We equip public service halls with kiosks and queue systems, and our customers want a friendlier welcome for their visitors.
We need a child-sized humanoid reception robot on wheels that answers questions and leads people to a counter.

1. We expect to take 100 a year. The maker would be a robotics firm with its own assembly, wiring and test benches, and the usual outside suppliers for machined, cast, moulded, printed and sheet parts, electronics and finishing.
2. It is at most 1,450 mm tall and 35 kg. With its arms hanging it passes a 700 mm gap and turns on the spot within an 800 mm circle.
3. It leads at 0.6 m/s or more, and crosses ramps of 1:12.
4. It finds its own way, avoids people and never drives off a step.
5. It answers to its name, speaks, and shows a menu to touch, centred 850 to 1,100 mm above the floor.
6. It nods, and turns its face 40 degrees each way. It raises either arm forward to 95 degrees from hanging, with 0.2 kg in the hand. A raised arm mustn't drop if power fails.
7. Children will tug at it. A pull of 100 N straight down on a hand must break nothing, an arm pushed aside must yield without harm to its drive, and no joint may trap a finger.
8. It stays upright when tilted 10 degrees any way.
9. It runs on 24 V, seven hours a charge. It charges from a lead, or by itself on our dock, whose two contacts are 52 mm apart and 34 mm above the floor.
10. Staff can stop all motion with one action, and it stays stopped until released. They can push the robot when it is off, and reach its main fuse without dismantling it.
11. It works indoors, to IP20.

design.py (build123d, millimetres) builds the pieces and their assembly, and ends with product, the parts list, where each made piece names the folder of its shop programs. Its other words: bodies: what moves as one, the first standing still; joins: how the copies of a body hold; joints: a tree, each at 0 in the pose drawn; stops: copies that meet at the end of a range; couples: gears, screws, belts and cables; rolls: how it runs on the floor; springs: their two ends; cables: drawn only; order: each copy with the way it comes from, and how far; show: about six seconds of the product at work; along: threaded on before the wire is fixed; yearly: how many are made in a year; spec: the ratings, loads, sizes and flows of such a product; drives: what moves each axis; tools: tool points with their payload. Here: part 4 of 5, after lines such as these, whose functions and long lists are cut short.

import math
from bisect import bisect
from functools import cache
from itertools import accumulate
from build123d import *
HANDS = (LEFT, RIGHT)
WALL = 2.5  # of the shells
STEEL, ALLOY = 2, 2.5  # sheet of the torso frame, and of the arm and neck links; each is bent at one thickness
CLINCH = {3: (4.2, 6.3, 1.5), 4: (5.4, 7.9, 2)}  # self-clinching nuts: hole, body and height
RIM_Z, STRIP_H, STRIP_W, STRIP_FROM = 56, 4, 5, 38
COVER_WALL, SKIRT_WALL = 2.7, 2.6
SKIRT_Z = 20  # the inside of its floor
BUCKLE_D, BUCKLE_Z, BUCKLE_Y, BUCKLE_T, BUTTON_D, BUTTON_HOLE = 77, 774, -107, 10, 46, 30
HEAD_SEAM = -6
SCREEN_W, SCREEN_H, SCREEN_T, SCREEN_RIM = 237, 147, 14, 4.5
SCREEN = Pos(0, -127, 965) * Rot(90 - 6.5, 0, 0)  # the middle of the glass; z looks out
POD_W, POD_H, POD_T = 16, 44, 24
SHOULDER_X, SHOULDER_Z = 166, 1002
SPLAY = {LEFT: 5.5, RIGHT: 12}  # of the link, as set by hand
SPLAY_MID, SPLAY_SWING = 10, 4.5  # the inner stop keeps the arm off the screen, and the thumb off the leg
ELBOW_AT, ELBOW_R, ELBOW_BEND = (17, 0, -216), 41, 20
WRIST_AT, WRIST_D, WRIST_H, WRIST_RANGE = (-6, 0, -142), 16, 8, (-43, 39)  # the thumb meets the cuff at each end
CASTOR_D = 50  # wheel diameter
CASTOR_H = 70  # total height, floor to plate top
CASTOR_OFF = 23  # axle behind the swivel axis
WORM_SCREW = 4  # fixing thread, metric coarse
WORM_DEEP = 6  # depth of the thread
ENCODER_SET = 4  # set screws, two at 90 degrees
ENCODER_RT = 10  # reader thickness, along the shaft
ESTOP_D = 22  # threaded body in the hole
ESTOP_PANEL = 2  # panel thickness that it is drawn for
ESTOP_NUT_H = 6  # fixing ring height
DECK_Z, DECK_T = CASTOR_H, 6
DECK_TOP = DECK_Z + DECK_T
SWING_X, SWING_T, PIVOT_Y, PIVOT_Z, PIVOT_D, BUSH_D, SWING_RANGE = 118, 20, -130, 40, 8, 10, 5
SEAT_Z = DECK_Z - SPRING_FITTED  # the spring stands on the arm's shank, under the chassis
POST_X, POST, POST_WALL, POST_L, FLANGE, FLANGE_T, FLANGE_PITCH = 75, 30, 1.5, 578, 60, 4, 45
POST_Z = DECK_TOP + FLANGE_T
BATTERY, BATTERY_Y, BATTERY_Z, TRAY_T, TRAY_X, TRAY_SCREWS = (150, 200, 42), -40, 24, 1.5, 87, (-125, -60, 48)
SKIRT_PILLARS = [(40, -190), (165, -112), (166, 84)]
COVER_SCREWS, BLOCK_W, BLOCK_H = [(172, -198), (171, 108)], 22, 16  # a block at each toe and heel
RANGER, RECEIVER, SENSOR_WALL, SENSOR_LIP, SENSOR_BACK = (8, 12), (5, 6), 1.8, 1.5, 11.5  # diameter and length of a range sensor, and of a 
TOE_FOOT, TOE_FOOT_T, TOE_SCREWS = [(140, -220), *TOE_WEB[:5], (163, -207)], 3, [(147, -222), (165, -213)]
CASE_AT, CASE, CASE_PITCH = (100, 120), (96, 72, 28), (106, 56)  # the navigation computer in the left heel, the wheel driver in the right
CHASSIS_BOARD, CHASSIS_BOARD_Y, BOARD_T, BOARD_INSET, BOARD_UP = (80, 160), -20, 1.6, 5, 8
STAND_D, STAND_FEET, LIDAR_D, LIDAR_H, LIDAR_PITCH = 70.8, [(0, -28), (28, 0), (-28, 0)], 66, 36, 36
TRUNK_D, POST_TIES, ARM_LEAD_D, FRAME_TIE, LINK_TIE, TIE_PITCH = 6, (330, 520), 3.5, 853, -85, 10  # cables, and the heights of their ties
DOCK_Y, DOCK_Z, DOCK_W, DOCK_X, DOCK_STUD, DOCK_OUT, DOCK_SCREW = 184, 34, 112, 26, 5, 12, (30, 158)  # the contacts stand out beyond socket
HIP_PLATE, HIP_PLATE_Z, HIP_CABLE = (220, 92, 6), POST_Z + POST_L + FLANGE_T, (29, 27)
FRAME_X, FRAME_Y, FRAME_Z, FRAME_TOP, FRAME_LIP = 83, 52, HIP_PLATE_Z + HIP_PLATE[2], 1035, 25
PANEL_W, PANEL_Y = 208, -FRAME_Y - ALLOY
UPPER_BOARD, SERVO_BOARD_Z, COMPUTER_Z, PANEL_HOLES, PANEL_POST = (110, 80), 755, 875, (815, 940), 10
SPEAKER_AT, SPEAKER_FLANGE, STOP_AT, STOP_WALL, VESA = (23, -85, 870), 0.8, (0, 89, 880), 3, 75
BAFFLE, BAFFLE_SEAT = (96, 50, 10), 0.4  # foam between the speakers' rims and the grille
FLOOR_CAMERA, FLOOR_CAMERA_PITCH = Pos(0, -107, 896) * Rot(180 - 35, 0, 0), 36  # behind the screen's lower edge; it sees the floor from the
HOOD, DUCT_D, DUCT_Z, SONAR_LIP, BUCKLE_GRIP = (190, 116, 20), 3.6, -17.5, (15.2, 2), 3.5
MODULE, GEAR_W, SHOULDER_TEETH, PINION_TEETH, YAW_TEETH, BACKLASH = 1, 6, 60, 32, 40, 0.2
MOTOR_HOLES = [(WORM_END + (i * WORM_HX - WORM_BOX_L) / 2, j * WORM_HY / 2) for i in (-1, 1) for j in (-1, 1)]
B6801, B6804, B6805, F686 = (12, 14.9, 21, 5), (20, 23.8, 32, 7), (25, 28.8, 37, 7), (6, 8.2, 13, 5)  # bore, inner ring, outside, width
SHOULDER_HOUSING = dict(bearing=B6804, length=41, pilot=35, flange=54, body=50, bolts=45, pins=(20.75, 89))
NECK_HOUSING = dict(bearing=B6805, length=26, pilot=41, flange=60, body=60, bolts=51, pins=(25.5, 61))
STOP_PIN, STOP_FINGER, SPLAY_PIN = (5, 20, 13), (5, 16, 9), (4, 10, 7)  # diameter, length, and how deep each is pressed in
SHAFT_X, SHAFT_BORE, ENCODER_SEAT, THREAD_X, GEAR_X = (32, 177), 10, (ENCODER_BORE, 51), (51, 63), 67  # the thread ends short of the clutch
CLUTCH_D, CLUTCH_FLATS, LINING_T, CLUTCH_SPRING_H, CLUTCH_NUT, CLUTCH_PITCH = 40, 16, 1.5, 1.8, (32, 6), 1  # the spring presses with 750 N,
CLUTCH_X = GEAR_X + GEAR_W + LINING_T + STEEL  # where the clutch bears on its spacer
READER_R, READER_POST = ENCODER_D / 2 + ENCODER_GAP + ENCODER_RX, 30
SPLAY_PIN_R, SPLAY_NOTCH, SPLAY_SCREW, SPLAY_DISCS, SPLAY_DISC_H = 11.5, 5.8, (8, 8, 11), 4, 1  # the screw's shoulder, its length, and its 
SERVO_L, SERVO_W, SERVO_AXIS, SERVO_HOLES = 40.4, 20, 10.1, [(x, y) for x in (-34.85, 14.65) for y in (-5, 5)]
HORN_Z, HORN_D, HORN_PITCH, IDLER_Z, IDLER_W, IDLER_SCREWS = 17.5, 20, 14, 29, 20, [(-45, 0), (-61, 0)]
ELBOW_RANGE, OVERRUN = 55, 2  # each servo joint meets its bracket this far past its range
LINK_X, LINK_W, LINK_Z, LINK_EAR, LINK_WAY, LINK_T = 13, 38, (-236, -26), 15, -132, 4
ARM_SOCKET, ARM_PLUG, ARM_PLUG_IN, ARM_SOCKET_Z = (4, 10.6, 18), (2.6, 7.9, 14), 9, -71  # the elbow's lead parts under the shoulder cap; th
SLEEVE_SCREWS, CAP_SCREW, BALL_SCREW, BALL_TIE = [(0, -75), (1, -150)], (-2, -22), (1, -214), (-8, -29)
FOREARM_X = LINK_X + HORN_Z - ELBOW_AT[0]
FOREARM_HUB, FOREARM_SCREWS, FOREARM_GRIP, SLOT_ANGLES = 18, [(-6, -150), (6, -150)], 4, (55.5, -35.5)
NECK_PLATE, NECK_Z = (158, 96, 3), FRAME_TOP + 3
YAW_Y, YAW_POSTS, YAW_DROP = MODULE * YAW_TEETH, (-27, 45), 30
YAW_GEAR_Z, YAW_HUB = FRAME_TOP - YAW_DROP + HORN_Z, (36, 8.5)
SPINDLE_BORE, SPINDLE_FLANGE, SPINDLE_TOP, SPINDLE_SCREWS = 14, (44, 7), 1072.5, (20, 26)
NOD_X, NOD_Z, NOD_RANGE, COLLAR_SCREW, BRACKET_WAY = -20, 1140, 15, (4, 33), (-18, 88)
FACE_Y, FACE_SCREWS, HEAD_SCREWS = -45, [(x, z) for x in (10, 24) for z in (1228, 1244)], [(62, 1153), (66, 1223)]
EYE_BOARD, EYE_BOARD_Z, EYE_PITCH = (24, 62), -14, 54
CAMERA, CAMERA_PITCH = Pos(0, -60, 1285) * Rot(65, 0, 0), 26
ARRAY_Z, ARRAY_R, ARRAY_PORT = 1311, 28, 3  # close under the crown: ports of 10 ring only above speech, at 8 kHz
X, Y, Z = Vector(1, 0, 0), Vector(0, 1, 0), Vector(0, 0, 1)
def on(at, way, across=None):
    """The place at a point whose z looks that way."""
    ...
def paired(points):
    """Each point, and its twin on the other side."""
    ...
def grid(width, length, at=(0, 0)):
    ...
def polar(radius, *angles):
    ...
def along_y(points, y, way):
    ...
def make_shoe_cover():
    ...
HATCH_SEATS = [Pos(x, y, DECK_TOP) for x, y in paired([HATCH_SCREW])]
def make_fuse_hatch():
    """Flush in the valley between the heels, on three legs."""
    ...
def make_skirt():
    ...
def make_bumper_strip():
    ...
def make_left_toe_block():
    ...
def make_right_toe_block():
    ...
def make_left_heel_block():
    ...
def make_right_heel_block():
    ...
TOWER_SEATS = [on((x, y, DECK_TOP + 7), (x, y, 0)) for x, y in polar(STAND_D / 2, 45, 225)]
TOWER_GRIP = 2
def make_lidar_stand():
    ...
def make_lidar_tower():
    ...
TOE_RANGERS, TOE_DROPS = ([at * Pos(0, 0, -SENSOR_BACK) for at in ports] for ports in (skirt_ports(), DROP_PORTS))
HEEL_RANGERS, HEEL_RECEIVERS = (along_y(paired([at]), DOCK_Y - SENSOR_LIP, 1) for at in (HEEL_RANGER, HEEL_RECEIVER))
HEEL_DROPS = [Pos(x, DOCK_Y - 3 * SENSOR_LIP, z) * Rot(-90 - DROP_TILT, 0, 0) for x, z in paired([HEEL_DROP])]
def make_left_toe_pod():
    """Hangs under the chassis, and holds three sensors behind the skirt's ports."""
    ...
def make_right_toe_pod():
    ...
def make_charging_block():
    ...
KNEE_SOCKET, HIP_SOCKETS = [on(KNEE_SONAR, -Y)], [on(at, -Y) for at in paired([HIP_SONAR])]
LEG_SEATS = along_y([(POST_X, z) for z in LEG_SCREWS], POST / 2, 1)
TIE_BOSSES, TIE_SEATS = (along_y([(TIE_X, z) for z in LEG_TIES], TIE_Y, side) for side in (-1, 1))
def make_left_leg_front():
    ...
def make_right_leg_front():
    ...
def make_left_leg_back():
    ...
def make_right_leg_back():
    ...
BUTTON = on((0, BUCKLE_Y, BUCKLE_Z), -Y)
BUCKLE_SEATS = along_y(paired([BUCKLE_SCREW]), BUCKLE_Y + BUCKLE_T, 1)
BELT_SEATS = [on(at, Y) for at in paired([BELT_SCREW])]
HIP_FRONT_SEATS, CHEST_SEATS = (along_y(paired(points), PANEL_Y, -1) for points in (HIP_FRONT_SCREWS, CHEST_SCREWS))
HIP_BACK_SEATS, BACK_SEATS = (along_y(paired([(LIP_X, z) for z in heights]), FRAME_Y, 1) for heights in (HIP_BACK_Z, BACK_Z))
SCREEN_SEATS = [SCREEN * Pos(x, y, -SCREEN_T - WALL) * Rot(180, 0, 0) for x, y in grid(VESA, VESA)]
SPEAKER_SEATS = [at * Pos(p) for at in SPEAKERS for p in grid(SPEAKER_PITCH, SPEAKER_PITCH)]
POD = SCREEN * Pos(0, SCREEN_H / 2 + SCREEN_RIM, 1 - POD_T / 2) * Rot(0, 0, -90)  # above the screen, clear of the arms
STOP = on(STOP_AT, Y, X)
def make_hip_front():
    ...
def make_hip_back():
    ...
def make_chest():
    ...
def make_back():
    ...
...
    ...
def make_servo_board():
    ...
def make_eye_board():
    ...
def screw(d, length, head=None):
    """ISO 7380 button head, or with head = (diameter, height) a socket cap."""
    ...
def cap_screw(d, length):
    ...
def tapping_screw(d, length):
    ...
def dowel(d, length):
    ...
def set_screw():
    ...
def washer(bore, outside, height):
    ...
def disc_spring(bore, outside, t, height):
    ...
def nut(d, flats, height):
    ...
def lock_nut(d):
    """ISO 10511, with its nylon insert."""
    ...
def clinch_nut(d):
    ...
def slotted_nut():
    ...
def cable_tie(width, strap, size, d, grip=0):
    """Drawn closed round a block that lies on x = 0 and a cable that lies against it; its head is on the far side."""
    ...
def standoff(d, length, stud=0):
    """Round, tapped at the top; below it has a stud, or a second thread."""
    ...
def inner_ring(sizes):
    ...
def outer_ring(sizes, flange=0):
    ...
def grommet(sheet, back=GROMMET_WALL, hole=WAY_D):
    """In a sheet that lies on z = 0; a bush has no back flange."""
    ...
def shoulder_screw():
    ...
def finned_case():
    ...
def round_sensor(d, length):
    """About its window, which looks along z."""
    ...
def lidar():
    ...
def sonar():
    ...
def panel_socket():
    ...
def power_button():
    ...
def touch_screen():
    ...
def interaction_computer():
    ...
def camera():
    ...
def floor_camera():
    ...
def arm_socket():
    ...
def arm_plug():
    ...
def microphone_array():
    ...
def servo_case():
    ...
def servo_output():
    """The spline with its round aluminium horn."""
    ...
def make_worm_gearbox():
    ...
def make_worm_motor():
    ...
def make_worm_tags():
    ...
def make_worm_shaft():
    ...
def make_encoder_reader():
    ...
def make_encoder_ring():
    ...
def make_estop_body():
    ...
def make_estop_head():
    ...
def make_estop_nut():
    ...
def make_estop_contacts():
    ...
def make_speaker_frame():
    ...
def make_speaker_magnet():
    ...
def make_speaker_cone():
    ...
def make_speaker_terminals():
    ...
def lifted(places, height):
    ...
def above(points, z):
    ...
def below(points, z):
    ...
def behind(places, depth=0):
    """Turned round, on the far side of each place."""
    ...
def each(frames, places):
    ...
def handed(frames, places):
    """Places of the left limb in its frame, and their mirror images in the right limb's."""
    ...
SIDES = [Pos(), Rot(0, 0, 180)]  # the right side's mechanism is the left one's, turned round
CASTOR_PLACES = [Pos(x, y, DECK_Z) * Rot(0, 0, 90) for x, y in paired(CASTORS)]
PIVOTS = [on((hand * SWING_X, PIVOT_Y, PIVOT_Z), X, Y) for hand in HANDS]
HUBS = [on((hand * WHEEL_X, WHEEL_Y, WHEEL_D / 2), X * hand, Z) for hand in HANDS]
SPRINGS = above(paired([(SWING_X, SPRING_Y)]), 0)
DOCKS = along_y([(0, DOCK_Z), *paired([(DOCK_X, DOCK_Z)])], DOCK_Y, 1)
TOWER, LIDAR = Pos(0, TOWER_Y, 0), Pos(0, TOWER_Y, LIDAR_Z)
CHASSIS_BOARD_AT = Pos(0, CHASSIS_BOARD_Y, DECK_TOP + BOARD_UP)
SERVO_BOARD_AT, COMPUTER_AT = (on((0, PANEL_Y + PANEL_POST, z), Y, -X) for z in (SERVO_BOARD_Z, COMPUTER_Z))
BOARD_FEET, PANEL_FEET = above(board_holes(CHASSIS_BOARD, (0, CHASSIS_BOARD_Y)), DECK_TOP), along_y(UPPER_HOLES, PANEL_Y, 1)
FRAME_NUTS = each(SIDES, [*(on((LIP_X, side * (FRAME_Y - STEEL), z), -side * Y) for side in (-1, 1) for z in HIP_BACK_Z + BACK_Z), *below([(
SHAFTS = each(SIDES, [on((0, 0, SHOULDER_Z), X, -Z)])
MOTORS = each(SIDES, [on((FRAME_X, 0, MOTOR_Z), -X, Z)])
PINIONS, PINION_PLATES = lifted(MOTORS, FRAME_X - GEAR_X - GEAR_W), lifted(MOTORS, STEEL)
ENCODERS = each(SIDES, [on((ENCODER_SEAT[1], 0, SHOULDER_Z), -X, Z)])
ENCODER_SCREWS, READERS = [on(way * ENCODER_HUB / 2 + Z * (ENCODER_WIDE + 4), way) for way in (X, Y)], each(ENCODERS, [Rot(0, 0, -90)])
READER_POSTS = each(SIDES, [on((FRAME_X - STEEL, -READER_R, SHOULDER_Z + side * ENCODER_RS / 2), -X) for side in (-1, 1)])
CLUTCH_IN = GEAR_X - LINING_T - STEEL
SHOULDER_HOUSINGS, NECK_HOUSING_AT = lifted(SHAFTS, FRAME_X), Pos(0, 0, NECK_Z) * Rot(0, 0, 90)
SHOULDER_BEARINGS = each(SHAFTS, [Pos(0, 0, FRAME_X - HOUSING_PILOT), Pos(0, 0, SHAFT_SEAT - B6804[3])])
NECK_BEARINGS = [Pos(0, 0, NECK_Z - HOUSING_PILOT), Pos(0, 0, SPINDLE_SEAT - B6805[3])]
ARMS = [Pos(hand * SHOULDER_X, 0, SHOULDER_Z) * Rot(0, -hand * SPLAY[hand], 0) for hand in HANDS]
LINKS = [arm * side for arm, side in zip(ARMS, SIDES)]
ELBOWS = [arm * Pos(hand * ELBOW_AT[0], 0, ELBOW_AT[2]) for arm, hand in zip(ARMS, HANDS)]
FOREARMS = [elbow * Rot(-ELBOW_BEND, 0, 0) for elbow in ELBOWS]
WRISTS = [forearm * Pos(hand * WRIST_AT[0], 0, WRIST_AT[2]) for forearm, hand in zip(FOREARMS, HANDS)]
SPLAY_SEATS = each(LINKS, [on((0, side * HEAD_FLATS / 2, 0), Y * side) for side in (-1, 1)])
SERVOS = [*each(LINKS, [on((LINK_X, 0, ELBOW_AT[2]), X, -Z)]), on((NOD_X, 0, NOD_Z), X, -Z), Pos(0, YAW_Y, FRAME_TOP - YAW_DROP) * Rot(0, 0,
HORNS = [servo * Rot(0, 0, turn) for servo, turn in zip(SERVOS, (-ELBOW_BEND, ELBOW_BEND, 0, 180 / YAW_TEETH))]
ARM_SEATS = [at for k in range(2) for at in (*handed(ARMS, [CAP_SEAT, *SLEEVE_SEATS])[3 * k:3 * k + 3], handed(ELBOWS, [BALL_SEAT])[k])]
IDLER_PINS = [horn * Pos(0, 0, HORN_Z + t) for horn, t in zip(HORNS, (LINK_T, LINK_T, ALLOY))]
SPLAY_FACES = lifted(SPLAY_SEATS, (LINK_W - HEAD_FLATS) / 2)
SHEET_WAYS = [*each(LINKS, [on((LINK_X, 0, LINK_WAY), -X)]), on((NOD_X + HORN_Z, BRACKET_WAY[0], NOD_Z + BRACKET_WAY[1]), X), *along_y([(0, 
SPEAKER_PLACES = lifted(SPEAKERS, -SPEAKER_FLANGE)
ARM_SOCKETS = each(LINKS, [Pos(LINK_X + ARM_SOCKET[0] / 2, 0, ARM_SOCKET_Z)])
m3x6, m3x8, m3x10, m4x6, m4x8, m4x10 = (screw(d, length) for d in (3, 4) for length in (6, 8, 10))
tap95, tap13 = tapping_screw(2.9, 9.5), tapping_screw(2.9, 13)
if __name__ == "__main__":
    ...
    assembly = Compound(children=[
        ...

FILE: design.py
        Pos(0, BATTERY_Y + 10, BATTERY_Z + BATTERY[2]) * make_battery_pad(),  # Battery pad-1
        *[at * m4x6 for at in below(TRAY_HOLES, DECK_Z - TRAY_T)],  # Tray screw
        Pos(*CASE_AT, DECK_TOP) * finned_case(),  # Navigation computer-1
        Pos(-CASE_AT[0], CASE_AT[1], DECK_TOP) * finned_case(),  # Wheel driver-1
        *[at * m3x6 for at in above(CASE_HOLES, DECK_TOP + 2)],  # Case screw
        make_left_toe_pod(),  # Left toe pod-1
        make_right_toe_pod(),  # Right toe pod-1
        *[at * m3x8 for at in below(paired(TOE_SCREWS), DECK_Z - TOE_FOOT_T)],  # Toe pod screw
        *[at * round_sensor(*RANGER) for at in TOE_DROPS + HEEL_DROPS],  # Drop sensor

        *[at * round_sensor(*RANGER) for at in TOE_RANGERS + HEEL_RANGERS],  # Obstacle sensor
        *[at * round_sensor(*RECEIVER) for at in HEEL_RECEIVERS],  # Dock receiver
        make_charging_block(),  # Charging block-1
        *[at * tap13 for at in above(paired([DOCK_SCREW]), DECK_TOP)],  # Charging block screw
        DOCKS[0] * panel_socket(),  # Charging socket-1
        behind(DOCKS, 3)[0] * nut(16, 19, 2.5),  # Charging socket nut-1
        *[at * make_dock_contact() for at in DOCKS[1:]],  # Dock contact
        *[at * lock_nut(5) for at in behind(DOCKS[1:], 3)],  # Dock contact nut
        CHASSIS_BOARD_AT * make_chassis_board(),  # Chassis board-1
        *[at * standoff(3, BOARD_UP, 6) for at in BOARD_FEET],  # Board standoff
        *[at * m3x6 for at in lifted(BOARD_FEET, BOARD_UP + BOARD_T) + lifted(PANEL_FEET, PANEL_POST + BOARD_T)],  # Board screw
        TOWER * make_lidar_stand(),  # Lidar stand-1
        LIDAR * lidar(),  # Lidar-1
        *[LIDAR * at * m3x8 for at in below(polar(LIDAR_PITCH / 2, 0, 90, 180, 270), -3)],  # Lidar screw
        TOWER * make_lidar_tower(),  # Lidar tower-1
        *[TOWER * at * tap95 for at in lifted(TOWER_SEATS, TOWER_GRIP)],  # Tower screw
        *[at * tap13 for at in below(STAND_HOLES, DECK_Z)],  # Stand screw
        make_shoe_cover(),  # Shoe cover-1
        make_fuse_hatch(),  # Fuse hatch-1
        *[at * m3x8 for at in lifted(HATCH_SEATS, 3)],  # Hatch screw
        make_left_toe_block(),  # Left toe block-1
        make_right_toe_block(),  # Right toe block-1
        make_left_heel_block(),  # Left heel block-1
        make_right_heel_block(),  # Right heel block-1
        *[at * tap13 for at in below(paired(COVER_SCREWS), DECK_Z)],  # Cover screw
        make_skirt(),  # Skirt-1
        *[at * make_bumper_strip() for at in (Pos(0, 0, RIM_Z - STRIP_H), Pos(0, 0, RIM_Z) * Rot(0, 180, 0))],  # Bumper strip
        *[at * standoff(4, DECK_Z - SKIRT_Z, 6) for at in below(paired(SKIRT_PILLARS), DECK_Z)],  # Skirt pillar
        *[at * washer(4.3, 12, 1) for at in below(paired(SKIRT_PILLARS), SKIRT_Z - SKIRT_WALL)],  # Skirt washer
        *[at * m4x10 for at in below(paired(SKIRT_PILLARS), SKIRT_Z - SKIRT_WALL - 1)],  # Skirt screw

        *[Pos(hand * POST_X, 0, z) * make_post_flange() for hand in HANDS for z in (DECK_TOP, POST_Z + POST_L)],  # Post flange
        *[Pos(hand * POST_X, 0, POST_Z) * make_leg_post() for hand in HANDS],  # Leg post
        *[at * cap_screw(6, 10) for at in above(POST_HOLES, POST_Z)],  # Post screw
        *[at * cap_screw(6, 20) for at in above(POST_HOLES, FRAME_Z)],  # Hip screw
        *[at * lock_nut(6) for at in below(POST_HOLES, POST_Z + POST_L)],  # Hip nut
        *[at * cable_tie(4.8, 1.3, (POST, POST), TRUNK_D, 2 * POST_WALL) for at in each(SIDES, [Pos(POST_X - POST / 2, 0, z) * Rot(0, 0, 180) for z in POST_TIES])],  # Post tie
        make_left_leg_front(),  # Left leg front-1
        make_right_leg_front(),  # Right leg front-1
        make_left_leg_back(),  # Left leg back-1
        make_right_leg_back(),  # Right leg back-1
        *[at * tapping_screw(3.9, 9.5) for at in lifted(handed([Pos()] * 2, LEG_SEATS), 3)],  # Leg screw
        *[at * tapping_screw(3.9, 13) for at in lifted(handed([Pos()] * 2, TIE_SEATS), 3)],  # Leg tie screw
        *[at * sonar() for at in handed([Pos()] * 2, KNEE_SOCKET) + HIP_SOCKETS],  # Ultrasonic sensor

        Pos(0, 0, HIP_PLATE_Z) * make_hip_plate(),  # Hip plate-1
        *[at * make_side_frame() for at in each(SIDES, [on((FRAME_X, 0, 0), -X, -Y)])],  # Side frame
        *[at * clinch_nut(4) for at in FRAME_NUTS],  # Frame nut
        *[at * screw(6, 8) for at in above(FOOT_HOLES, FRAME_Z + STEEL)],  # Frame screw
        on((0, -FRAME_Y, 0), -Y, X) * make_board_panel(),  # Board panel-1
        *[at * washer(3, CLINCH[3][0], PANEL_POST) for at in PANEL_FEET],  # Panel standoff
        *[at * grommet(ALLOY) for at in SHEET_WAYS],  # Sheet grommet
        *[at * cable_tie(2.5, 1, (ALLOY, TIE_PITCH - 3.6), ARM_LEAD_D) for at in each(SIDES, [Pos(FRAME_X - STEEL, 0, FRAME_TIE) * Rot(0, 0, 180)]) + each(LINKS, [Pos(LINK_X, 0, LINK_TIE)])],  # Arm lead tie
        *[at * m4x8 for at in along_y(PANEL_SCREWS, PANEL_Y, -1)],  # Panel screw
        SERVO_BOARD_AT * make_servo_board(),  # Servo board-1
        COMPUTER_AT * interaction_computer(),  # Interaction computer-1
        make_hip_front(),  # Hip front-1
        make_hip_back(),  # Hip back-1
        make_chest(),  # Chest-1
        make_back(),  # Back-1
        *[at * tapping_screw(3.9, 13) for at in behind(HIP_FRONT_SEATS + CHEST_SEATS, ALLOY)],  # Front shell screw
        *[at * m4x8 for at in lifted(HIP_BACK_SEATS + BACK_SEATS, 3)],  # Back shell screw
        make_belt_front(),  # Belt front-1
        *[at * tap95 for at in lifted(BUCKLE_SEATS, BUCKLE_GRIP)],  # Buckle screw
        make_belt_back(),  # Belt back-1
        *[at * tap95 for at in BELT_SEATS],  # Belt screw
        BUTTON * power_button(),  # Power button-1
        behind([BUTTON], BUCKLE_T - 2)[0] * nut(BUTTON_HOLE, 34, 4),  # Power button nut-1
        STOP * make_estop_body(),  # Emergency stop body-1
        STOP * make_estop_head(),  # Emergency stop head-1
        STOP * Pos(0, 0, ESTOP_PANEL - STOP_WALL) * make_estop_nut(),  # Emergency stop nut-1
        STOP * make_estop_contacts(),  # Emergency stop contacts-1
        SCREEN * make_screen_housing(),  # Screen housing-1
        SCREEN * touch_screen(),  # Touch screen-1
        *[at * m4x10 for at in lifted(SCREEN_SEATS, WALL)],  # Screen screw
        FLOOR_CAMERA * floor_camera(),  # Floor camera-1
        *[at * tap95 for at in lifted(FLOOR_CAMERA_SEATS, BOARD_T)],  # Floor camera screw
        POD * make_microphone_pod(),  # Microphone pod-1
        *[POD * Pos(-POD_W / 2, y, POD_T / 2 - 6.5) * dowel(9.7, 4.5) for y in (-11, 11)],  # Microphone
        *[at * make_speaker_frame() for at in SPEAKER_PLACES],  # Speaker frame
        *[at * make_speaker_magnet() for at in SPEAKER_PLACES],  # Speaker magnet
        *[at * make_speaker_cone() for at in SPEAKER_PLACES],  # Speaker cone
        *[at * make_speaker_terminals() for at in SPEAKER_PLACES],  # Speaker terminals
        *[at * tap95 for at in behind(SPEAKER_SEATS, SPEAKER_FLANGE)],  # Speaker screw
        on((0, SPEAKER_AT[1] - BAFFLE_SEAT, SPEAKER_AT[2]), -Y, X) * make_speaker_baffle(),  # Speaker baffle-1

        *[at * make_worm_gearbox() for at in MOTORS],  # Shoulder gearbox
        *[at * make_worm_motor() for at in MOTORS],  # Shoulder motor
        *[at * make_worm_tags() for at in MOTORS],  # Shoulder motor tags
        *[at * make_worm_shaft() for at in MOTORS],  # Shoulder motor shaft
        *[at * make_pinion_plate() for at in PINION_PLATES],  # Pinion plate
        *[at * outer_ring(B6801) for at in PINION_PLATES],  # Pinion bearing outer
        *[at * inner_ring(B6801) for at in PINION_PLATES],  # Pinion bearing inner
        *[at * screw(4, 12) for at in each(PINION_PLATES, above(MOTOR_HOLES, B6801[3]))],  # Motor screw
        *[at * make_shoulder_pinion() for at in PINIONS],  # Shoulder pinion
        *[at * make_shoulder_housing() for at in SHOULDER_HOUSINGS],  # Shoulder housing
        *[at * m4x8 for at in lifted(each(SHOULDER_HOUSINGS, housing_holes(**SHOULDER_HOUSING)[0]), STEEL)],  # Shoulder housing screw
        *[at * dowel(*STOP_PIN[:2]) for at in lifted(each(SHOULDER_HOUSINGS, housing_holes(**SHOULDER_HOUSING)[1]) + each([NECK_HOUSING_AT], housing_holes(**NECK_HOUSING)[1]), -STOP_PIN[2])],  # Stop pin
        *[at * dowel(*STOP_FINGER[:2]) for at in lifted([SHAFTS[0] * SHAFT_STOPS[0], SHAFTS[1] * SHAFT_STOPS[1], SPINDLE_STOP], -STOP_FINGER[2])],  # Stop finger
        *[at * outer_ring(B6804) for at in SHOULDER_BEARINGS],  # Shoulder bearing outer
        *[at * inner_ring(B6804) for at in SHOULDER_BEARINGS],  # Shoulder bearing inner
        *[at * make_shoulder_spacer() for at in lifted(SHOULDER_BEARINGS[::2], B6804[3])],  # Shoulder spacer
        *[at * make_shoulder_shaft() for at in SHAFTS],  # Shoulder shaft
        *[at * make_clutch_spacer() for at in lifted(SHAFTS, CLUTCH_X)],  # Clutch spacer
        *[at * make_clutch_plate() for at in each(SHAFTS, [Pos(0, 0, CLUTCH_X - STEEL), Pos(0, 0, CLUTCH_IN)])],  # Clutch plate
        *[at * washer(20.3, CLUTCH_D, LINING_T) for at in each(SHAFTS, [Pos(0, 0, GEAR_X + GEAR_W), Pos(0, 0, GEAR_X - LINING_T)])],  # Clutch lining
        *[at * Rot(0, 0, 180 / SHOULDER_TEETH) * make_shoulder_gear() for at in lifted(SHAFTS, GEAR_X)],  # Shoulder gear
        *[at * disc_spring(20.4, CLUTCH_D, 1, CLUTCH_SPRING_H) for at in behind(SHAFTS, -CLUTCH_IN)],  # Clutch disc spring
        *[at * slotted_nut() for at in lifted(SHAFTS, CLUTCH_IN - CLUTCH_SPRING_H - CLUTCH_NUT[1])],  # Clutch nut
        *[at * make_encoder_ring() for at in ENCODERS],  # Encoder ring
        *[at * set_screw() for at in each(ENCODERS, ENCODER_SCREWS)],  # Encoder set screw
        *[at * make_encoder_reader() for at in READERS],  # Encoder reader
        *[at * standoff(3, READER_POST, 6) for at in READER_POSTS],  # Reader standoff
        *[at * lock_nut(3) for at in behind(READER_POSTS, STEEL)],  # Reader nut
        *[at * cap_screw(3, 12) for at in lifted(READER_POSTS, READER_POST + ENCODER_RT - 3.2)],  # Reader screw

        *[at * make_upper_arm_link() for at in each(LINKS, [on((LINK_X, 0, 0), -X, -Y)])],  # Upper arm link
        *[at * clinch_nut(3) for at in behind(ARM_SEATS, ALLOY)],  # Link nut
        *[at * arm_socket() for at in ARM_SOCKETS],  # Arm lead socket
        *[at * arm_plug() for at in lifted(ARM_SOCKETS, ARM_SOCKET[2] - ARM_PLUG_IN)],  # Arm lead plug
        *[at * washer(8.2, 18, 0.5) for at in SPLAY_SEATS],  # Splay friction washer
        *[at * washer(8, 14, 1) for at in SPLAY_FACES],  # Splay shim
        *[at * disc_spring(8.2, 16, 0.9, SPLAY_DISC_H) for at in each(SPLAY_FACES, [Pos(0, 0, 1 + (i + 1 - i % 2) * SPLAY_DISC_H) * Rot(180 * (1 - i % 2), 0, 0) for i in range(SPLAY_DISCS)])],  # Splay disc spring
        *[at * shoulder_screw() for at in lifted(SPLAY_SEATS, SPLAY_SCREW[1])],  # Splay screw
        *[at * dowel(*SPLAY_PIN[:2]) for at in each(SHAFTS, lifted(SPLAY_STOPS, -SPLAY_PIN[2]))],  # Splay pin
        *[at * servo_case() for at in SERVOS],  # Servo
        *[at * servo_output() for at in HORNS],  # Servo horn
        *[at * m3x10 for at in each(SERVOS, above(SERVO_HOLES, 2.5))],  # Servo screw
        *[at * lock_nut(3) for at in each(SERVOS, below(SERVO_HOLES, -ALLOY))],  # Servo nut
        *[at * on((hand * (FOREARM_X + LINK_T / 2) - LINK_T / 2, 0, 0), X, Y) * make_forearm_link() for at, hand in zip(FOREARMS, HANDS)],  # Forearm link
        *[at * make_idler_pin() for at in IDLER_PINS],  # Idler pin
        *[at * m3x10 for at in each(IDLER_PINS[:2], above(HORN_HOLES, 2))],  # Elbow horn screw
        *[at * m3x8 for at in each(IDLER_PINS[2:], above(HORN_HOLES, 2))],  # Nod horn screw
        *[at * Pos(0, IDLER_W / 2, 0) * Rot(90, 0, 0) * make_idler_bracket() for at in SERVOS[:3]],  # Idler bracket
        *[at * m4x10 for at in each(SERVOS[:3], below(IDLER_SCREWS, -ALLOY))],  # Idler screw
        *[at * outer_ring(F686, 15) for at in lifted(SERVOS[:3], IDLER_Z - 1)],  # Idler bearing outer
        *[at * inner_ring(F686) for at in lifted(SERVOS[:3], IDLER_Z - 1)],  # Idler bearing inner
        ARMS[0] * make_left_shoulder_cap(),  # Left shoulder cap-1
        ARMS[1] * make_right_shoulder_cap(),  # Right shoulder cap-1
        ARMS[0] * make_left_shoulder_ring(),  # Left shoulder ring-1
        ARMS[1] * make_right_shoulder_ring(),  # Right shoulder ring-1
        ARMS[0] * make_left_upper_arm(),  # Left upper arm-1
        ARMS[1] * make_right_upper_arm(),  # Right upper arm-1
        ARMS[0] * make_left_elbow_ring(),  # Left elbow ring-1
        ARMS[1] * make_right_elbow_ring(),  # Right elbow ring-1
        *[at * m3x8 for at in lifted(ARM_SEATS, 3)],  # Arm shell screw
        ELBOWS[0] * make_left_elbow_front(),  # Left elbow front-1
        ELBOWS[1] * make_right_elbow_front(),  # Right elbow front-1
        ELBOWS[0] * make_left_elbow_back(),  # Left elbow back-1
        ELBOWS[1] * make_right_elbow_back(),  # Right elbow back-1
        *[at * tap95 for at in handed(ELBOWS, along_y([BALL_TIE], 3, 1))],  # Elbow tie screw
        FOREARMS[0] * make_left_forearm_ring(),  # Left forearm ring-1
        FOREARMS[1] * make_right_forearm_ring(),  # Right forearm ring-1
        FOREARMS[0] * make_left_forearm(),  # Left forearm-1
        FOREARMS[1] * make_right_forearm(),  # Right forearm-1
        *[at * m3x8 for at in lifted(handed(FOREARMS, FOREARM_SEATS), FOREARM_GRIP)],  # Forearm screw
        *[at * make_wrist_pad() for at in handed(FOREARMS, [PAD])],  # Wrist pad
        WRISTS[0] * make_left_hand(),  # Left hand-1
        WRISTS[1] * make_right_hand(),  # Right hand-1
        *[at * washer(16.4, 21, 0.6) for at in lifted(WRISTS, WRIST_H)],  # Wrist wave washer
        *[at * washer(4.3, 20, 1.25) for at in lifted(WRISTS, WRIST_H + 0.6)],  # Wrist washer
        *[at * tapping_screw(3.9, 13) for at in lifted(WRISTS, WRIST_H + 1.85)],  # Wrist screw

        Pos(0, 0, FRAME_TOP) * make_neck_plate(),  # Neck plate-1
        *[at * m4x8 for at in above(TOP_HOLES, NECK_Z)],  # Neck plate screw
        NECK_HOUSING_AT * make_neck_housing(),  # Neck housing-1
        *[at * m4x10 for at in lifted(each([NECK_HOUSING_AT], housing_holes(**NECK_HOUSING)[0]), NECK_PLATE[2])],  # Neck housing screw
        *[at * outer_ring(B6805) for at in NECK_BEARINGS],  # Neck bearing outer
        *[at * inner_ring(B6805) for at in NECK_BEARINGS],  # Neck bearing inner
        lifted(NECK_BEARINGS, B6805[3])[0] * make_neck_spacer(),  # Neck spacer-1
        make_neck_spindle(),  # Neck spindle-1
        Pos(0, 0, YAW_GEAR_Z) * make_yaw_gear(),  # Yaw gear-1
        on((B6805[0] / 2 + 5, 0, YAW_GEAR_Z - YAW_HUB[1] / 2), X) * set_screw(),  # Yaw set screw-1
        HORNS[3] * Pos(0, 0, HORN_Z) * make_yaw_pinion(),  # Yaw pinion-1
        *[HORNS[3] * at * m3x10 for at in above(HORN_HOLES, HORN_Z + GEAR_W)],  # Yaw pinion screw
        Pos(0, YAW_Y, FRAME_TOP - YAW_DROP - ALLOY) * make_yaw_plate(),  # Yaw plate-1
        *[Pos(x, YAW_Y, FRAME_TOP - YAW_DROP) * standoff(4, YAW_DROP) for x in YAW_POSTS],  # Yaw post
        *[at * m4x8 for at in above([(x, YAW_Y) for x in YAW_POSTS], NECK_Z) + below([(x, YAW_Y) for x in YAW_POSTS], FRAME_TOP - YAW_DROP - ALLOY)],  # Yaw post screw
        on((NOD_X - ALLOY, 0, NOD_Z), X, Y) * make_neck_upright(),  # Neck upright-1
        *[at * m3x8 for at in above(grid(*SPINDLE_SCREWS), SPINDLE_TOP + ALLOY)],  # Upright screw
        Pos(0, 0, SPINDLE_TOP) * grommet(ALLOY, 0),  # Neck cable bush-1
        make_neck_collar(),  # Neck collar-1
        *[at * clinch_nut(3) for at in behind(COLLAR_SEATS, ALLOY)],  # Collar nut
        *[at * m3x8 for at in lifted(COLLAR_SEATS, 3.5)],  # Collar screw
        on((NOD_X + HORN_Z, 0, NOD_Z), X, Y) * make_head_bracket(),  # Head bracket-1
        make_face_shell(),  # Face shell-1
        *[at * tap95 for at in behind(FACE_SEATS, ALLOY)],  # Face screw
        *[at * make_eye_lens() for at in EYES],  # Eye lens
        *[at * make_eye_board() for at in lifted(EYES, EYE_BOARD_Z - BOARD_T)],  # Eye board
        *[at * tap95 for at in behind(EYE_SEATS, BOARD_T)],  # Eye board screw
        make_rear_head_shell(),  # Rear head shell-1
        *[at * tap95 for at in along_y(paired(HEAD_SCREWS), HEAD_SEAM + 3, 1)],  # Head screw
        *[at * make_ear() for at in EARS],  # Ear
        make_headband(),  # Headband-1
        *[at * tap95 for at in lifted(BAND_SEATS, 3)],  # Headband screw
        make_crown(),  # Crown-1
        CAMERA * camera(),  # Camera-1
        Pos(0, 0, ARRAY_Z) * microphone_array(),  # Microphone array-1
        *[at * tap95 for at in behind(CAMERA_SEATS + ARRAY_SEATS, BOARD_T)],  # Crown screw
    ])


# ================================================================ Product

WHITE, GREY, ROSE, BLACK = "#f2f0ee paint", "#70757a paint", "#b97a58 paint", "#17151a paint"
NAMES = ("left", "right")


def made(material, finish, *names, **more):
    return {name: {"folder": name.lower().replace(" ", "_"), "material": material, "finish": finish, **more} for name in names}


def bought(what, *names, **more):
    return {name: {"bought": what, **more} for name in names}


def locked(size, *names, **more):
    """Threads between metal parts are set with thread lock."""
    return bought(f"{size}, thread lock", *names, **more)


def patched(size, *names):
    """Thread lock would craze plastics: these screws come with a nylon patch."""
    return bought(f"{size}, nylon patch", *names)


def hardened(pin, grams, *names):
    return bought(f"hardened dowel pin {pin[0]} m6 x {pin[1]}, steel, ISO 8734", *names, material="hardened steel, 60 HRC", finish="ground steel", grams=grams)


def limbs(*names):
    return [f"{side.title()} {name}" for side in NAMES for name in names]


def thread(d, pitch, start, end, male=False):
    return {"male": male, "d": d, "pitch": pitch, "from": list(start), "to": list(end)}


def some(name, count=1, k=0):
    """The k-th set of so many copies."""
    return [f"{name}-{k * count + i + 1}" for i in range(count)]


def one(name, k=0):
    return f"{name}-{k + 1}"


def limb(name, k):
    return f"{NAMES[k].title()} {name}-1"


def way(place, direction=Z):
    return tuple(round(v, 5) for v in (Pos(-place.position) * place * Pos(direction)).position)


def spot(place, *at):
    return tuple(round(v, 3) for v in (place * Pos(*at)).position)


HUB_MOTOR = "brushless hub motor 5.5 inch, 24 V 150 W, 2 N m rated, 5 N m peak, Hall sensors and 1024-line encoder, lead out of the axle's side"
GEAR_MOTOR = "worm gear motor 24 V 30 rpm, 1.8 N m, 58 x 40, shaft 8 mm"
BUS_SERVO = "bus servo standard 65 g, metal gears 300:1, 7.4 V, 3.2 N m, 12-bit magnetic encoder, round horn"
ENCODER = "magnetic encoder ring and reader 41, bore 15, absolute 18 bit"
CASTOR = "swivel castor, top plate 60 x 60, 50 x 20 rubber, 40 kg"
SPEAKER = "full-range loudspeaker 40 x 40 x 18, 4 ohm, 3 W"
STOP_BUTTON = "emergency stop button 22 mm, 40 mm head, twist release, 2 NC"
POWER_BUTTON = "momentary push switch 30 mm, blue lit lens, 24 V"
CHARGE_SOCKET = "circular panel socket GX16, 2 poles, 7 A"
ARM_CONNECTOR = "servo lead connector, JR type, 3 poles, 3 A, keyed"

PIECES = {
    **made("ABS", GREY, "Shoe cover", *limbs("leg front", "leg back")),
    **made("ABS", WHITE, "Hip front", "Hip back", "Chest", "Back"),
    **made("ABS", "#1b1b1d plastic", "Skirt"),
    **made("rubber EPDM", "#5c1626 rubber", "Bumper strip"),
    **made("foam", "black foam", "Battery pad"),
    **made("PA12", "grey plastic", "Lidar stand", *limbs("toe block", "heel block")),
    **made("PA12", GREY, "Lidar tower", "Fuse hatch"),
    **made("PA12", WHITE, "Screen housing", "Microphone pod", "Neck collar", "Face shell", "Rear head shell", *limbs("shoulder cap", "upper arm", "elbow front", "elbow back", "forearm", "hand")),
    **made("PA12", ROSE, "Headband", "Ear", "Wrist pad", *limbs("shoulder ring", "elbow ring", "forearm ring")),
    **made("PA12", BLACK, "Belt front", "Belt back", "Crown", "Charging block"),
    **made("resin", "#3f63c8 plastic", "Eye lens"),
    **made("mild steel S235", "dark grey paint", "Chassis plate", "Post flange", "Leg post", "Hip plate"),
    **made("mild steel S235", "zinc steel", "Axle clamp", "Neck plate"),
    **made("steel DC01", "zinc steel", "Side frame", "Battery tray"),
    **made("stainless steel 304", "stainless steel", "Clutch plate"),
    **made("spring steel", "blackened steel", "Wheel spring"),
    **made("steel C45", "blackened steel", "Shoulder gear", "Shoulder pinion", "Yaw pinion"),
    **made("free-cutting steel 11SMnPb30", "zinc steel", "Spring post"),
    **made("stainless steel 303", "stainless steel", "Idler pin"),
    **made("brass C360", "nickel", "Dock contact"),
    **made("brass C360", "brass", "Yaw gear"),
    **made("aluminium 6061-T6", "aluminium", "Swing arm", "Pivot fork", "Pinion plate", "Idler bracket", "Shoulder housing", "Neck housing", "Neck spindle", "Shoulder spacer", "Clutch spacer", "Neck spacer"),
    **made("aluminium 7075-T6", "aluminium", "Shoulder shaft", threads=[thread(B6804[0], CLUTCH_PITCH, (0, 0, THREAD_X[0]), (0, 0, THREAD_X[1]), True)]),
    **made("aluminium 5052-H32", "aluminium", "Board panel", "Yaw plate", "Upper arm link", "Neck upright", "Head bracket"),
    **made("aluminium 7075-T6", "aluminium", "Forearm link"),
    **made("FR4", "green", "Chassis board", "Servo board", "Eye board"),
    **made("PA12", "grey plastic", *limbs("toe pod")),
    **made("foam", "black foam", "Speaker baffle"),
    **bought(HUB_MOTOR, "Hub motor stator", material="steel", finish="steel", grams=1050),
    **bought(HUB_MOTOR, "Hub motor wheel", material="rubber", finish="black rubber", grams=1150),
    **bought(CASTOR, "Castor plate", material="zinc steel", finish="zinc steel", grams=86),
    **bought(CASTOR, "Castor fork", material="zinc steel", finish="zinc steel", grams=93),
    **bought(CASTOR, "Castor wheel", material="rubber", finish="grey", grams=33),
    **bought(GEAR_MOTOR, "Shoulder gearbox", material="zinc alloy", finish="zinc alloy", grams=230, threads=[thread(WORM_SCREW, 0.7, (x, y, 0), (x, y, -WORM_DEEP)) for x, y in MOTOR_HOLES]),
    **bought(GEAR_MOTOR, "Shoulder motor", material="nickel steel", finish="nickel", grams=160),
    **bought(GEAR_MOTOR, "Shoulder motor tags", material="brass", finish="brass", grams=0.22),
    **bought(GEAR_MOTOR, "Shoulder motor shaft", material="steel", finish="steel", grams=18.7),
    **bought(BUS_SERVO, "Servo", material="pa6, glass-filled", finish="black plastic", grams=62),
    **bought(BUS_SERVO, "Servo horn", material="aluminium", finish="aluminium", grams=5, threads=[thread(3, 0.5, (x, y, HORN_Z), (x, y, HORN_Z - 3)) for x, y in HORN_HOLES]),
    **bought(ENCODER, "Encoder ring", material="mild steel S235", finish="black magnetic rim on steel", grams=112.5, threads=[thread(ENCODER_SET, 0.7, at.position, (at * Pos(0, 0, -6)).position) for at in ENCODER_SCREWS]),
    **bought(ENCODER, "Encoder reader", material="zinc die casting", finish="zinc", grams=32),
    **bought("lithium-ion battery pack 24 V 15 Ah, with protection board and thermistor", "Battery", finish="#2456a6 plastic", grams=2500),
    **bought("two-channel hub motor driver 24 V, 2 x 15 A, RS-485, braking stop input", "Wheel driver", material="aluminium", finish="black paint", grams=300),

    **bought("navigation computer 12 V 10 W, with inertial sensor, finned case", "Navigation computer", material="aluminium", finish="aluminium", grams=320),
    **bought("interaction computer 24 V 8 W, 4 GB, 32 GB, with audio amplifier", "Interaction computer", material="FR4", finish="green", grams=120),
    **bought("lidar scanner 360 degrees, 25 m, 5 V 2 W", "Lidar", finish="black plastic", grams=170, threads=[thread(3, 0.5, (x, y, 0), (x, y, 6)) for x, y in polar(LIDAR_PITCH / 2, 0, 90, 180, 270)]),
    **bought("infrared time-of-flight drop sensor 8 x 12, 5 V, 100 Hz, open collector", "Drop sensor", finish="black plastic", grams=2),
    **bought("infrared time-of-flight obstacle sensor 8 x 12, 5 V, 0.4 m, open collector", "Obstacle sensor", finish="black plastic", grams=2),
    **bought("infrared beacon receiver 5 x 6, 5 V, 38 kHz", "Dock receiver", finish="black plastic", grams=0.5),
    **bought("USB depth camera module 5 V, 70 x 50 degrees, 2.5 m", "Floor camera", material="FR4", finish="black plastic", grams=8),
    **bought(ARM_CONNECTOR, "Arm lead socket", "Arm lead plug", material="pa66", finish="black plastic", grams=0.6),
    **bought("ultrasonic sensor 14 mm, 5 V, in a snap-in rubber sleeve", "Ultrasonic sensor", material="rubber", finish="#a9abad plastic", grams=6),
    **bought("10.1 inch touch screen 12 V 5 W, VESA 75", "Touch screen", material="glass", finish="#14171c plastic", grams=520, threads=[thread(4, 0.7, (x, y, -SCREEN_T), (x, y, 7 - SCREEN_T)) for x, y in grid(VESA, VESA)]),
    **bought(SPEAKER, "Speaker frame", material="zinc steel", finish="zinc steel", grams=27),
    **bought(SPEAKER, "Speaker magnet", material="hard ferrite", finish="black ferrite", grams=16),
    **bought(SPEAKER, "Speaker cone", material="paper", finish="black paper", grams=0.8, flexible=True),
    **bought(SPEAKER, "Speaker terminals", material="tinned brass on fibre board", finish="tin", grams=0.38),
    **bought("electret microphone capsule 9.7 x 4.5", "Microphone", material="aluminium", finish="black felt", grams=1),
    **bought("USB camera module 5 V, wide angle", "Camera", material="FR4", finish="black plastic", grams=8),
    **bought("USB array of six microphones, 5 V", "Microphone array", material="FR4", finish="green", grams=15),
    **bought(STOP_BUTTON, "Emergency stop body", material="pa6", finish="black plastic", grams=14, threads=[thread(ESTOP_D, 1.5, (0, 0, -13), (0, 0, -0.5), True)]),
    **bought(STOP_BUTTON, "Emergency stop head", material="pa6", finish="red plastic", grams=14),
    **bought(STOP_BUTTON, "Emergency stop nut", material="pa6", finish="grey plastic", grams=4, threads=[thread(ESTOP_D, 1.5, (0, 0, -ESTOP_PANEL - ESTOP_NUT_H), (0, 0, -ESTOP_PANEL))]),
    **bought(STOP_BUTTON, "Emergency stop contacts", material="pa6", finish="grey plastic", grams=28),
    **bought(POWER_BUTTON, "Power button", material="PC", finish="#1420c8 plastic", grams=30, threads=[thread(BUTTON_HOLE, 1.5, (0, 0, -18), (0, 0, 0), True)]),
    **bought(POWER_BUTTON, "Power button nut", material="pa6", finish="black plastic", grams=2, threads=[thread(BUTTON_HOLE, 1.5, (0, 0, 0), (0, 0, 4))]),
    **bought(CHARGE_SOCKET, "Charging socket", material="zinc", finish="nickel", grams=10, threads=[thread(16, 1, (0, 0, -12), (0, 0, 0), True)]),
    **bought(CHARGE_SOCKET, "Charging socket nut", material="brass", finish="nickel", grams=2, threads=[thread(16, 1, (0, 0, 0), (0, 0, 2.5))]),
    **bought("BEARING 6801", "Pinion bearing outer", "Pinion bearing inner"),
    **bought("BEARING 6804", "Shoulder bearing outer", "Shoulder bearing inner"),
    **bought("BEARING 6805", "Neck bearing outer", "Neck bearing inner"),
    **bought("flanged ball bearing F686ZZ, 6 x 13 x 5", "Idler bearing outer", "Idler bearing inner", material="steel", finish="steel"),
    **bought("rubber grommet for a 16 mm hole in 6 mm plate", "Plate grommet", material="rubber", finish="black rubber"),
    **bought("rubber grommet for a 25 mm hole in 6 mm plate", "Battery grommet", "Harness grommet", material="rubber", finish="black rubber"),
    **bought("rubber grommet for a 16 mm hole in 2.5 mm sheet", "Sheet grommet", material="rubber", finish="black rubber"),
    **bought("rubber cable bush for a 16 mm hole, push-in", "Neck cable bush", material="rubber", finish="black rubber"),
    **bought("cable tie 4.8 x 200, nylon, 220 N", "Post tie", material="pa66", finish="natural white nylon", grams=1.3, flexible=True),
    **bought("cable tie 2.5 x 100, nylon, 80 N", "Arm lead tie", material="pa66", finish="natural white nylon", grams=0.3, flexible=True),
    **bought("flanged plastic bush 8 x 10 x 10", "Pivot bush", material="pom", finish="grey plastic"),
    **bought("friction washer 20 x 40 x 1.5, woven lining", "Clutch lining", material="phenolic laminate", finish="brown plastic"),
    **bought("friction washer 8 x 18 x 0.5, fibre", "Splay friction washer", material="phenolic laminate", finish="brown plastic"),
    **bought("shim ring 8 x 14 x 1, steel, DIN 988", "Splay shim", material="steel", finish="steel"),
    **bought("disc spring C 40 x 20.4 x 1, free height 2.3", "Clutch disc spring", material="spring steel", finish="blackened steel"),
    **bought("disc spring A 16 x 8.2 x 0.9, free height 1.25", "Splay disc spring", material="spring steel", finish="blackened steel"),
    **bought("wave washer 16.4 x 21, free height 1.6", "Wrist wave washer", material="spring steel", finish="steel"),
    **bought("rubber washer 4.3 x 12 x 1", "Skirt washer", material="rubber", finish="black rubber"),
    **bought("large washer 4.3 x 20 x 1.25", "Wrist washer", material="steel", finish="zinc steel"),
    **bought("large washer 6.4 x 18 x 1.6, ISO 7093", "Droop washer", material="steel", finish="zinc steel"),
    **locked("slotted lock nut KM4, M20x1", "Clutch nut", material="steel", finish="steel", threads=[thread(B6804[0], CLUTCH_PITCH, (0, 0, 0), (0, 0, CLUTCH_NUT[1]))]),
    **locked("shoulder screw 8 x 8, M6, 12.9", "Splay screw", material="steel", finish="blackened steel", threads=[thread(6, 1, (0, 0, -SPLAY_SCREW[1]), (0, 0, -sum(SPLAY_SCREW[1:])), True)]),
    **bought("round standoff M3 x 8, male and female", "Board standoff", material="brass", finish="brass", threads=[thread(3, 0.5, (0, 0, 0), (0, 0, -6), True), thread(3, 0.5, (0, 0, 8), (0, 0, 1.5))]),
    **bought("round standoff M3 x 30, male and female", "Reader standoff", material="brass", finish="brass", threads=[thread(3, 0.5, (0, 0, 0), (0, 0, -6), True), thread(3, 0.5, (0, 0, 30), (0, 0, 21))]),
    **locked("round standoff M4 x 50, male and female", "Skirt pillar", material="brass", finish="brass", threads=[thread(4, 0.7, (0, 0, 0), (0, 0, -6), True), thread(4, 0.7, (0, 0, 50), (0, 0, 41))]),
    **bought("round standoff M4 x 30, female", "Yaw post", material="brass", finish="brass", threads=[thread(4, 0.7, (0, 0, 0), (0, 0, 9)), thread(4, 0.7, (0, 0, 30), (0, 0, 21))]),
    **bought("ISO2338 8x40", "Pivot pin"),
    **hardened(STOP_PIN, 3.08, "Stop pin"),
    **hardened(STOP_FINGER, 2.46, "Stop finger"),
    **hardened(SPLAY_PIN, 0.99, "Splay pin"),
    # Clinch nuts and standoffs are pressed in after folding and plating; the sheet's flow into their undercuts is not drawn
    **bought("CLINCH M3", "Link nut", "Collar nut"),
    **bought("CLINCH M4", "Frame nut"),
    **bought("STANDOFF M3x10", "Panel standoff"),
    **bought("ISO10511 M3", "Servo nut", "Reader nut"),
    **bought("ISO7040 M5", "Dock contact nut"),
    **bought("ISO7040 M6", "Hip nut"),
    **locked("ISO4026 M4x6", "Encoder set screw", "Yaw set screw"),
    **locked("ISO4762 M3x12", "Reader screw"),
    **locked("ISO4762 M5x14", "Fork screw"),
    **locked("ISO4762 M5x20", "Axle clamp screw"),
    **locked("ISO4762 M6x10", "Post screw"),
    **bought("ISO4762 M6x20", "Hip screw"),
    **locked("ISO7380 M6x50", "Spring post screw"),
    **locked("ISO7380 M6x8", "Castor screw", "Frame screw"),
    **locked("ISO7380 M4x6", "Tray screw"),
    **locked("ISO7380 M4x8", "Panel screw", "Neck plate screw", "Shoulder housing screw", "Yaw post screw"),
    **patched("ISO7380 M4x8", "Back shell screw"),
    **locked("ISO7380 M4x10", "Neck housing screw", "Idler screw"),
    **patched("ISO7380 M4x10", "Skirt screw", "Screen screw"),
    **locked("ISO7380 M4x12", "Motor screw"),
    **patched("ISO7380 M3x6", "Case screw", "Board screw"),
    **locked("ISO7380 M3x8", "Nod horn screw", "Upright screw"),
    **patched("ISO7380 M3x8", "Lidar screw", "Hatch screw", "Toe pod screw", "Arm shell screw", "Forearm screw", "Collar screw"),
    **locked("ISO7380 M3x10", "Elbow horn screw", "Yaw pinion screw"),
    **bought("ISO7380 M3x10", "Servo screw"),
    **bought("TAPPING 2.9x9.5", "Tower screw", "Belt screw", "Buckle screw", "Speaker screw", "Floor camera screw", "Elbow tie screw", "Face screw", "Eye board screw", "Head screw", "Headband screw", "Crown screw"),
    **bought("TAPPING 2.9x13", "Charging block screw", "Stand screw", "Cover screw"),
    **bought("TAPPING 3.9x9.5", "Leg screw"),
    **bought("TAPPING 3.9x13", "Leg tie screw", "Front shell screw", "Wrist screw"),
}


def horn_screws(k):
    return some("Elbow horn screw", 4, k) if k < 2 else some("Nod horn screw", 4)


def servo_fixed(k):
    return [one("Servo", k), *some("Servo screw", 4, k), *some("Servo nut", 4, k), one("Idler bracket", k), *some("Idler screw", 2, k), one("Idler bearing outer", k)]


def servo_moving(k):
    return [one("Servo horn", k), one("Idler pin", k), *horn_screws(k), one("Idler bearing inner", k)]


def toe_sensors(k):
    """Copies and their places."""
    return [(one("Drop sensor", k), TOE_DROPS[k]), *zip(some("Obstacle sensor", 2, k), TOE_RANGERS[2 * k:])]


def heel_sensors(k):
    return [(one("Drop sensor", k + 2), HEEL_DROPS[k]), (one("Obstacle sensor", k + 4), HEEL_RANGERS[k]), (one("Dock receiver", k), HEEL_RECEIVERS[k])]


BODIES = {
    "base": ["Chassis plate-1"],
    "stop button": ["Emergency stop head-1"],
    "yaw pinion": ["Servo horn-4", "Yaw pinion-1", *some("Yaw pinion screw", 4)],
    "neck": ["Neck spindle-1", *some("Neck bearing inner", 2), "Neck spacer-1", "Yaw gear-1", "Yaw set screw-1", "Stop finger-3", "Neck upright-1", "Neck cable bush-1", *some("Upright screw", 4), "Neck collar-1", *some("Collar nut", 2), *some("Collar screw", 2), *servo_fixed(2)],
    "head": [*servo_moving(2), "Head bracket-1", "Sheet grommet-3", "Face shell-1", *some("Face screw", 4), *some("Eye lens", 2), *some("Eye board", 2), *some("Eye board screw", 4), "Rear head shell-1", *some("Head screw", 4), *some("Ear", 2),
             "Headband-1", *some("Headband screw", 2), "Crown-1", "Camera-1", "Microphone array-1", *some("Crown screw", 5)],
}
JOINTS = [
    {"name": "stop button", "type": "slide", "on": "base", "moves": "stop button", "at": STOP_AT, "axis": [0, -1, 0], "range": [0, 5]},
    {"name": "neck yaw", "type": "hinge", "on": "base", "moves": "neck", "at": [0, 0, SPINDLE_SEAT], "axis": [0, 0, 1], "range": [-45, 45]},
    {"name": "yaw pinion", "type": "hinge", "on": "base", "moves": "yaw pinion", "at": [0, YAW_Y, YAW_GEAR_Z], "axis": [0, 0, 1]},
    {"name": "neck nod", "type": "hinge", "on": "neck", "moves": "head", "at": [0, 0, NOD_Z], "axis": [1, 0, 0], "range": [-NOD_RANGE, NOD_RANGE]},
]
# The ranges of the driven joints are the controller's; their pins and lugs stop them 2 to 5 degrees further on
DRIVES = [
    {"joint": "neck yaw", "by": ["Servo-4", "Servo horn-4"], "rated": 0.5, "peak": 1.5, "speed": 60},
    {"joint": "neck nod", "by": ["Servo-3", "Servo horn-3"], "rated": 0.8, "peak": 0.8, "speed": 45},
]
COUPLES = [{"follows": "yaw pinion", "drive": "neck yaw", "ratio": -1, "between": ["Yaw pinion-1", "Yaw gear-1"]}]
JOINS = [
    *[[f"{name}-1", "Shoe cover-1", "glue"] for name in limbs("toe block", "heel block")],
    ["Battery pad-1", "Battery-1", "glue"], ["Speaker baffle-1", "Chest-1", "glue"],  # self-adhesive
    ["Microphone pod-1", "Screen housing-1", "glue"], ["Crown-1", "Headband-1", "glue"],
    ["Stop finger-3", "Neck spindle-1", "press"], ["Neck cable bush-1", "Neck upright-1", "press"],
    *[[pin, "Neck housing-1", "press"] for pin in some("Stop pin", 2, 2)],
    *[[outer, "Neck housing-1", "press"] for outer in some("Neck bearing outer", 2)],
    *[[one("Idler bearing outer", k), one("Idler bracket", k), "press"] for k in range(3)],
    *[[insert, "Neck upright-1", "press"] for insert in some("Collar nut", 2)],
    *[[insert, "Board panel-1", "press"] for insert in some("Panel standoff", 8)],
]
STOPS, WHEEL_SPRINGS, TOOLS = [], [], []
for k, at in enumerate(CASTOR_PLACES):
    fork, wheel = f"castor {k + 1} swivel", f"castor {k + 1} wheel"
    BODIES |= {fork: [one("Castor fork", k)], wheel: [one("Castor wheel", k)]}
    JOINTS += [{"name": fork, "type": "hinge", "on": "base", "moves": fork, "at": spot(at, 0, 0, -6), "axis": [0, 0, 1]},
               {"name": wheel, "type": "hinge", "on": fork, "moves": wheel, "at": spot(at, -CASTOR_OFF, 0, CASTOR_D / 2 - CASTOR_H), "axis": [1, 0, 0]}]
for k, (side, hand) in enumerate(zip(NAMES, HANDS)):
    swing, wheel, motor, shoulder, arm, forearm, palm = (f"{side} {name}" for name in ("swing arm", "wheel", "shoulder motor", "shoulder", "upper arm", "forearm", "hand"))
    BODIES |= {
        swing: [one("Swing arm", k), *some("Pivot bush", 2, k), one("Hub motor stator", k), one("Axle clamp", k), *some("Axle clamp screw", 2, k)],
        wheel: [one("Hub motor wheel", k)],
        motor: [one("Shoulder motor shaft", k), one("Shoulder pinion", k), one("Pinion bearing inner", k)],
        shoulder: [*(one(name, k) for name in ("Shoulder shaft", "Stop finger", "Shoulder spacer", "Clutch spacer", "Shoulder gear", "Clutch disc spring", "Clutch nut", "Encoder ring")), *some("Splay disc spring", 2 * SPLAY_DISCS, k),
                   *(copy for name in ("Shoulder bearing inner", "Encoder set screw", "Clutch plate", "Clutch lining", "Splay pin", "Splay friction washer", "Splay shim", "Splay screw") for copy in some(name, 2, k))],
        arm: [one("Upper arm link", k), one("Sheet grommet", k), one("Arm lead tie", k + 2), one("Arm lead socket", k), one("Arm lead plug", k), *servo_fixed(k), *some("Link nut", 4, k), *some("Arm shell screw", 4, k), one("Elbow tie screw", k),
              *(limb(name, k) for name in ("shoulder cap", "shoulder ring", "upper arm", "elbow ring", "elbow front", "elbow back"))],
        forearm: [one("Forearm link", k), *servo_moving(k), limb("forearm ring", k), limb("forearm", k), *some("Forearm screw", 2, k), one("Wrist pad", k)],
        palm: [limb("hand", k), one("Wrist wave washer", k), one("Wrist washer", k), one("Wrist screw", k)],
    }
    splay = [SPLAY_MID - SPLAY_SWING - SPLAY[hand], SPLAY_MID + SPLAY_SWING - SPLAY[hand]]
    JOINTS += [
        {"name": swing, "type": "hinge", "on": "base", "moves": swing, "at": spot(PIVOTS[k], 0, 0, 0), "axis": [1, 0, 0], "range": [-SWING_RANGE, SWING_RANGE]},
        {"name": wheel, "type": "hinge", "on": swing, "moves": wheel, "at": spot(HUBS[k], 0, 0, 0), "axis": [1, 0, 0]},
        {"name": shoulder, "type": "hinge", "on": "base", "moves": shoulder, "at": [hand * SHAFT_SEAT, 0, SHOULDER_Z], "axis": [-1, 0, 0], "range": [-30, 110]},
        {"name": motor, "type": "hinge", "on": "base", "moves": motor, "at": spot(MOTORS[k], 0, 0, 0), "axis": [-1, 0, 0]},
        {"name": f"{side} splay", "type": "hinge", "on": shoulder, "moves": arm, "at": spot(ARMS[k], 0, 0, 0), "axis": [0, -hand, 0], "range": splay, "holds_by": [one("Splay friction washer", 2 * k), one("Upper arm link", k)]},
        {"name": f"{side} elbow", "type": "hinge", "on": arm, "moves": forearm, "at": spot(ELBOWS[k], hand * FOREARM_X, 0, 0), "axis": way(ELBOWS[k], -X), "range": [-ELBOW_BEND, ELBOW_RANGE - ELBOW_BEND]},
        {"name": f"{side} wrist", "type": "hinge", "on": forearm, "moves": palm, "at": spot(WRISTS[k], 0, 0, WRIST_H / 2), "axis": way(WRISTS[k]), "holds_by": [one("Wrist wave washer", k), limb("forearm", k)], "range": sorted(hand * end for end in WRIST_RANGE)},
    ]
    DRIVES += [
        {"joint": wheel, "by": [one("Hub motor stator", k), one("Hub motor wheel", k)], "rated": 2, "peak": 5, "speed": 492},
        {"joint": shoulder, "by": [one("Shoulder gearbox", k), one("Shoulder motor shaft", k)], "rated": 3, "peak": 6, "speed": 60},  # the peak is at the bridge's current limit; the worm holds the arm
        {"joint": f"{side} elbow", "by": [one("Servo", k), one("Servo horn", k)], "rated": 1, "peak": 1.2, "speed": 60},
    ]
    COUPLES += [{"follows": motor, "drive": shoulder, "ratio": -SHOULDER_TEETH / PINION_TEETH, "between": [one("Shoulder pinion", k), one("Shoulder gear", k)]}]
    STOPS += [{"joint": swing, "at": -SWING_RANGE, "between": [one("Swing arm", k), one("Droop washer", k)]}, {"joint": swing, "at": SWING_RANGE, "between": [one("Swing arm", k), one("Spring post", k)]},
              *[{"joint": f"{side} splay", "at": end, "between": [one("Upper arm link", k), one("Splay pin", 2 * k)]} for end in splay]]
    WHEEL_SPRINGS += [{"copy": one("Wheel spring", k), "from": [swing, spot(SPRINGS[k], 0, 0, SEAT_Z)], "to": ["base", spot(SPRINGS[k], 0, 0, DECK_Z)]}]
    TOOLS += [{"on": limb("hand", k), "at": spot(WRISTS[k], 0, 0, -60), "payload_kg": 0.2}]
    JOINS += [
        *[[flange, one("Leg post", k), "weld"] for flange in some("Post flange", 2, k)],  # MIG fillets
        *[[tie, one("Leg post", k), "tie"] for tie in some("Post tie", 2, k)], [one("Arm lead tie", k), one("Side frame", k), "tie"], [one("Arm lead tie", k + 2), one("Upper arm link", k), "tie"],
        *[[insert, one("Side frame", k), "press"] for insert in some("Frame nut", 10, k)], *[[insert, one("Upper arm link", k), "press"] for insert in some("Link nut", 4, k)],
        [one("Pinion bearing outer", k), one("Pinion plate", k), "press"], [one("Shoulder pinion", k), one("Shoulder motor shaft", k), "glue"],  # retaining compound; the flat carries the torque
        [one("Pivot pin", k), one("Pivot fork", k), "press"], *[[bush, one("Swing arm", k), "press"] for bush in some("Pivot bush", 2, k)],
        *[[part, one("Shoulder housing", k), "press"] for part in some("Shoulder bearing outer", 2, k) + some("Stop pin", 2, k)],
        *[[pin, one("Shoulder shaft", k), "press"] for pin in (one("Stop finger", k), *some("Splay pin", 2, k))],
        [one("Ultrasonic sensor", k), limb("leg front", k), "snap"], [one("Ultrasonic sensor", k + 2), "Hip front-1", "snap"],
        *[[sensor, limb("toe pod", k), "glue"] for sensor, _ in toe_sensors(k)], *[[sensor, "Charging block-1", "glue"] for sensor, _ in heel_sensors(k)],
        *[[lining, one("Shoulder shaft", k), "glue"] for lining in some("Splay friction washer", 2, k)], [one("Arm lead socket", k), one("Upper arm link", k), "glue"],
        [one("Bumper strip", k), "Skirt-1", "glue"], [one("Microphone", k), "Microphone pod-1", "glue"], [one("Eye lens", k), "Face shell-1", "glue"], [one("Ear", k), "Rear head shell-1", "glue"],
        [limb("shoulder ring", k), limb("upper arm", k), "glue"], [limb("elbow ring", k), limb("upper arm", k), "glue"], [limb("forearm ring", k), limb("forearm", k), "glue"],
        [one("Wrist pad", k), limb("forearm", k), "glue"],  # on tape, which peels off to reach the forearm's screws
    ]


# ---- Order of assembly

def put(copies, direction=None, travel=40):
    step = {"put": [copies] if isinstance(copies, str) else copies}
    return step | ({"from": list(direction), "travel": travel} if direction else {})


def led(copies, *moves):
    return put(copies) | {"path": [list(move) for move in moves]}


def tied(copies):
    return put(copies) | {"in_place": "tied"}


def group(name, *steps):
    return {"group": name, "steps": list(steps)}


def bearing(kind, k):
    return [one(f"{kind} bearing outer", k), one(f"{kind} bearing inner", k)]
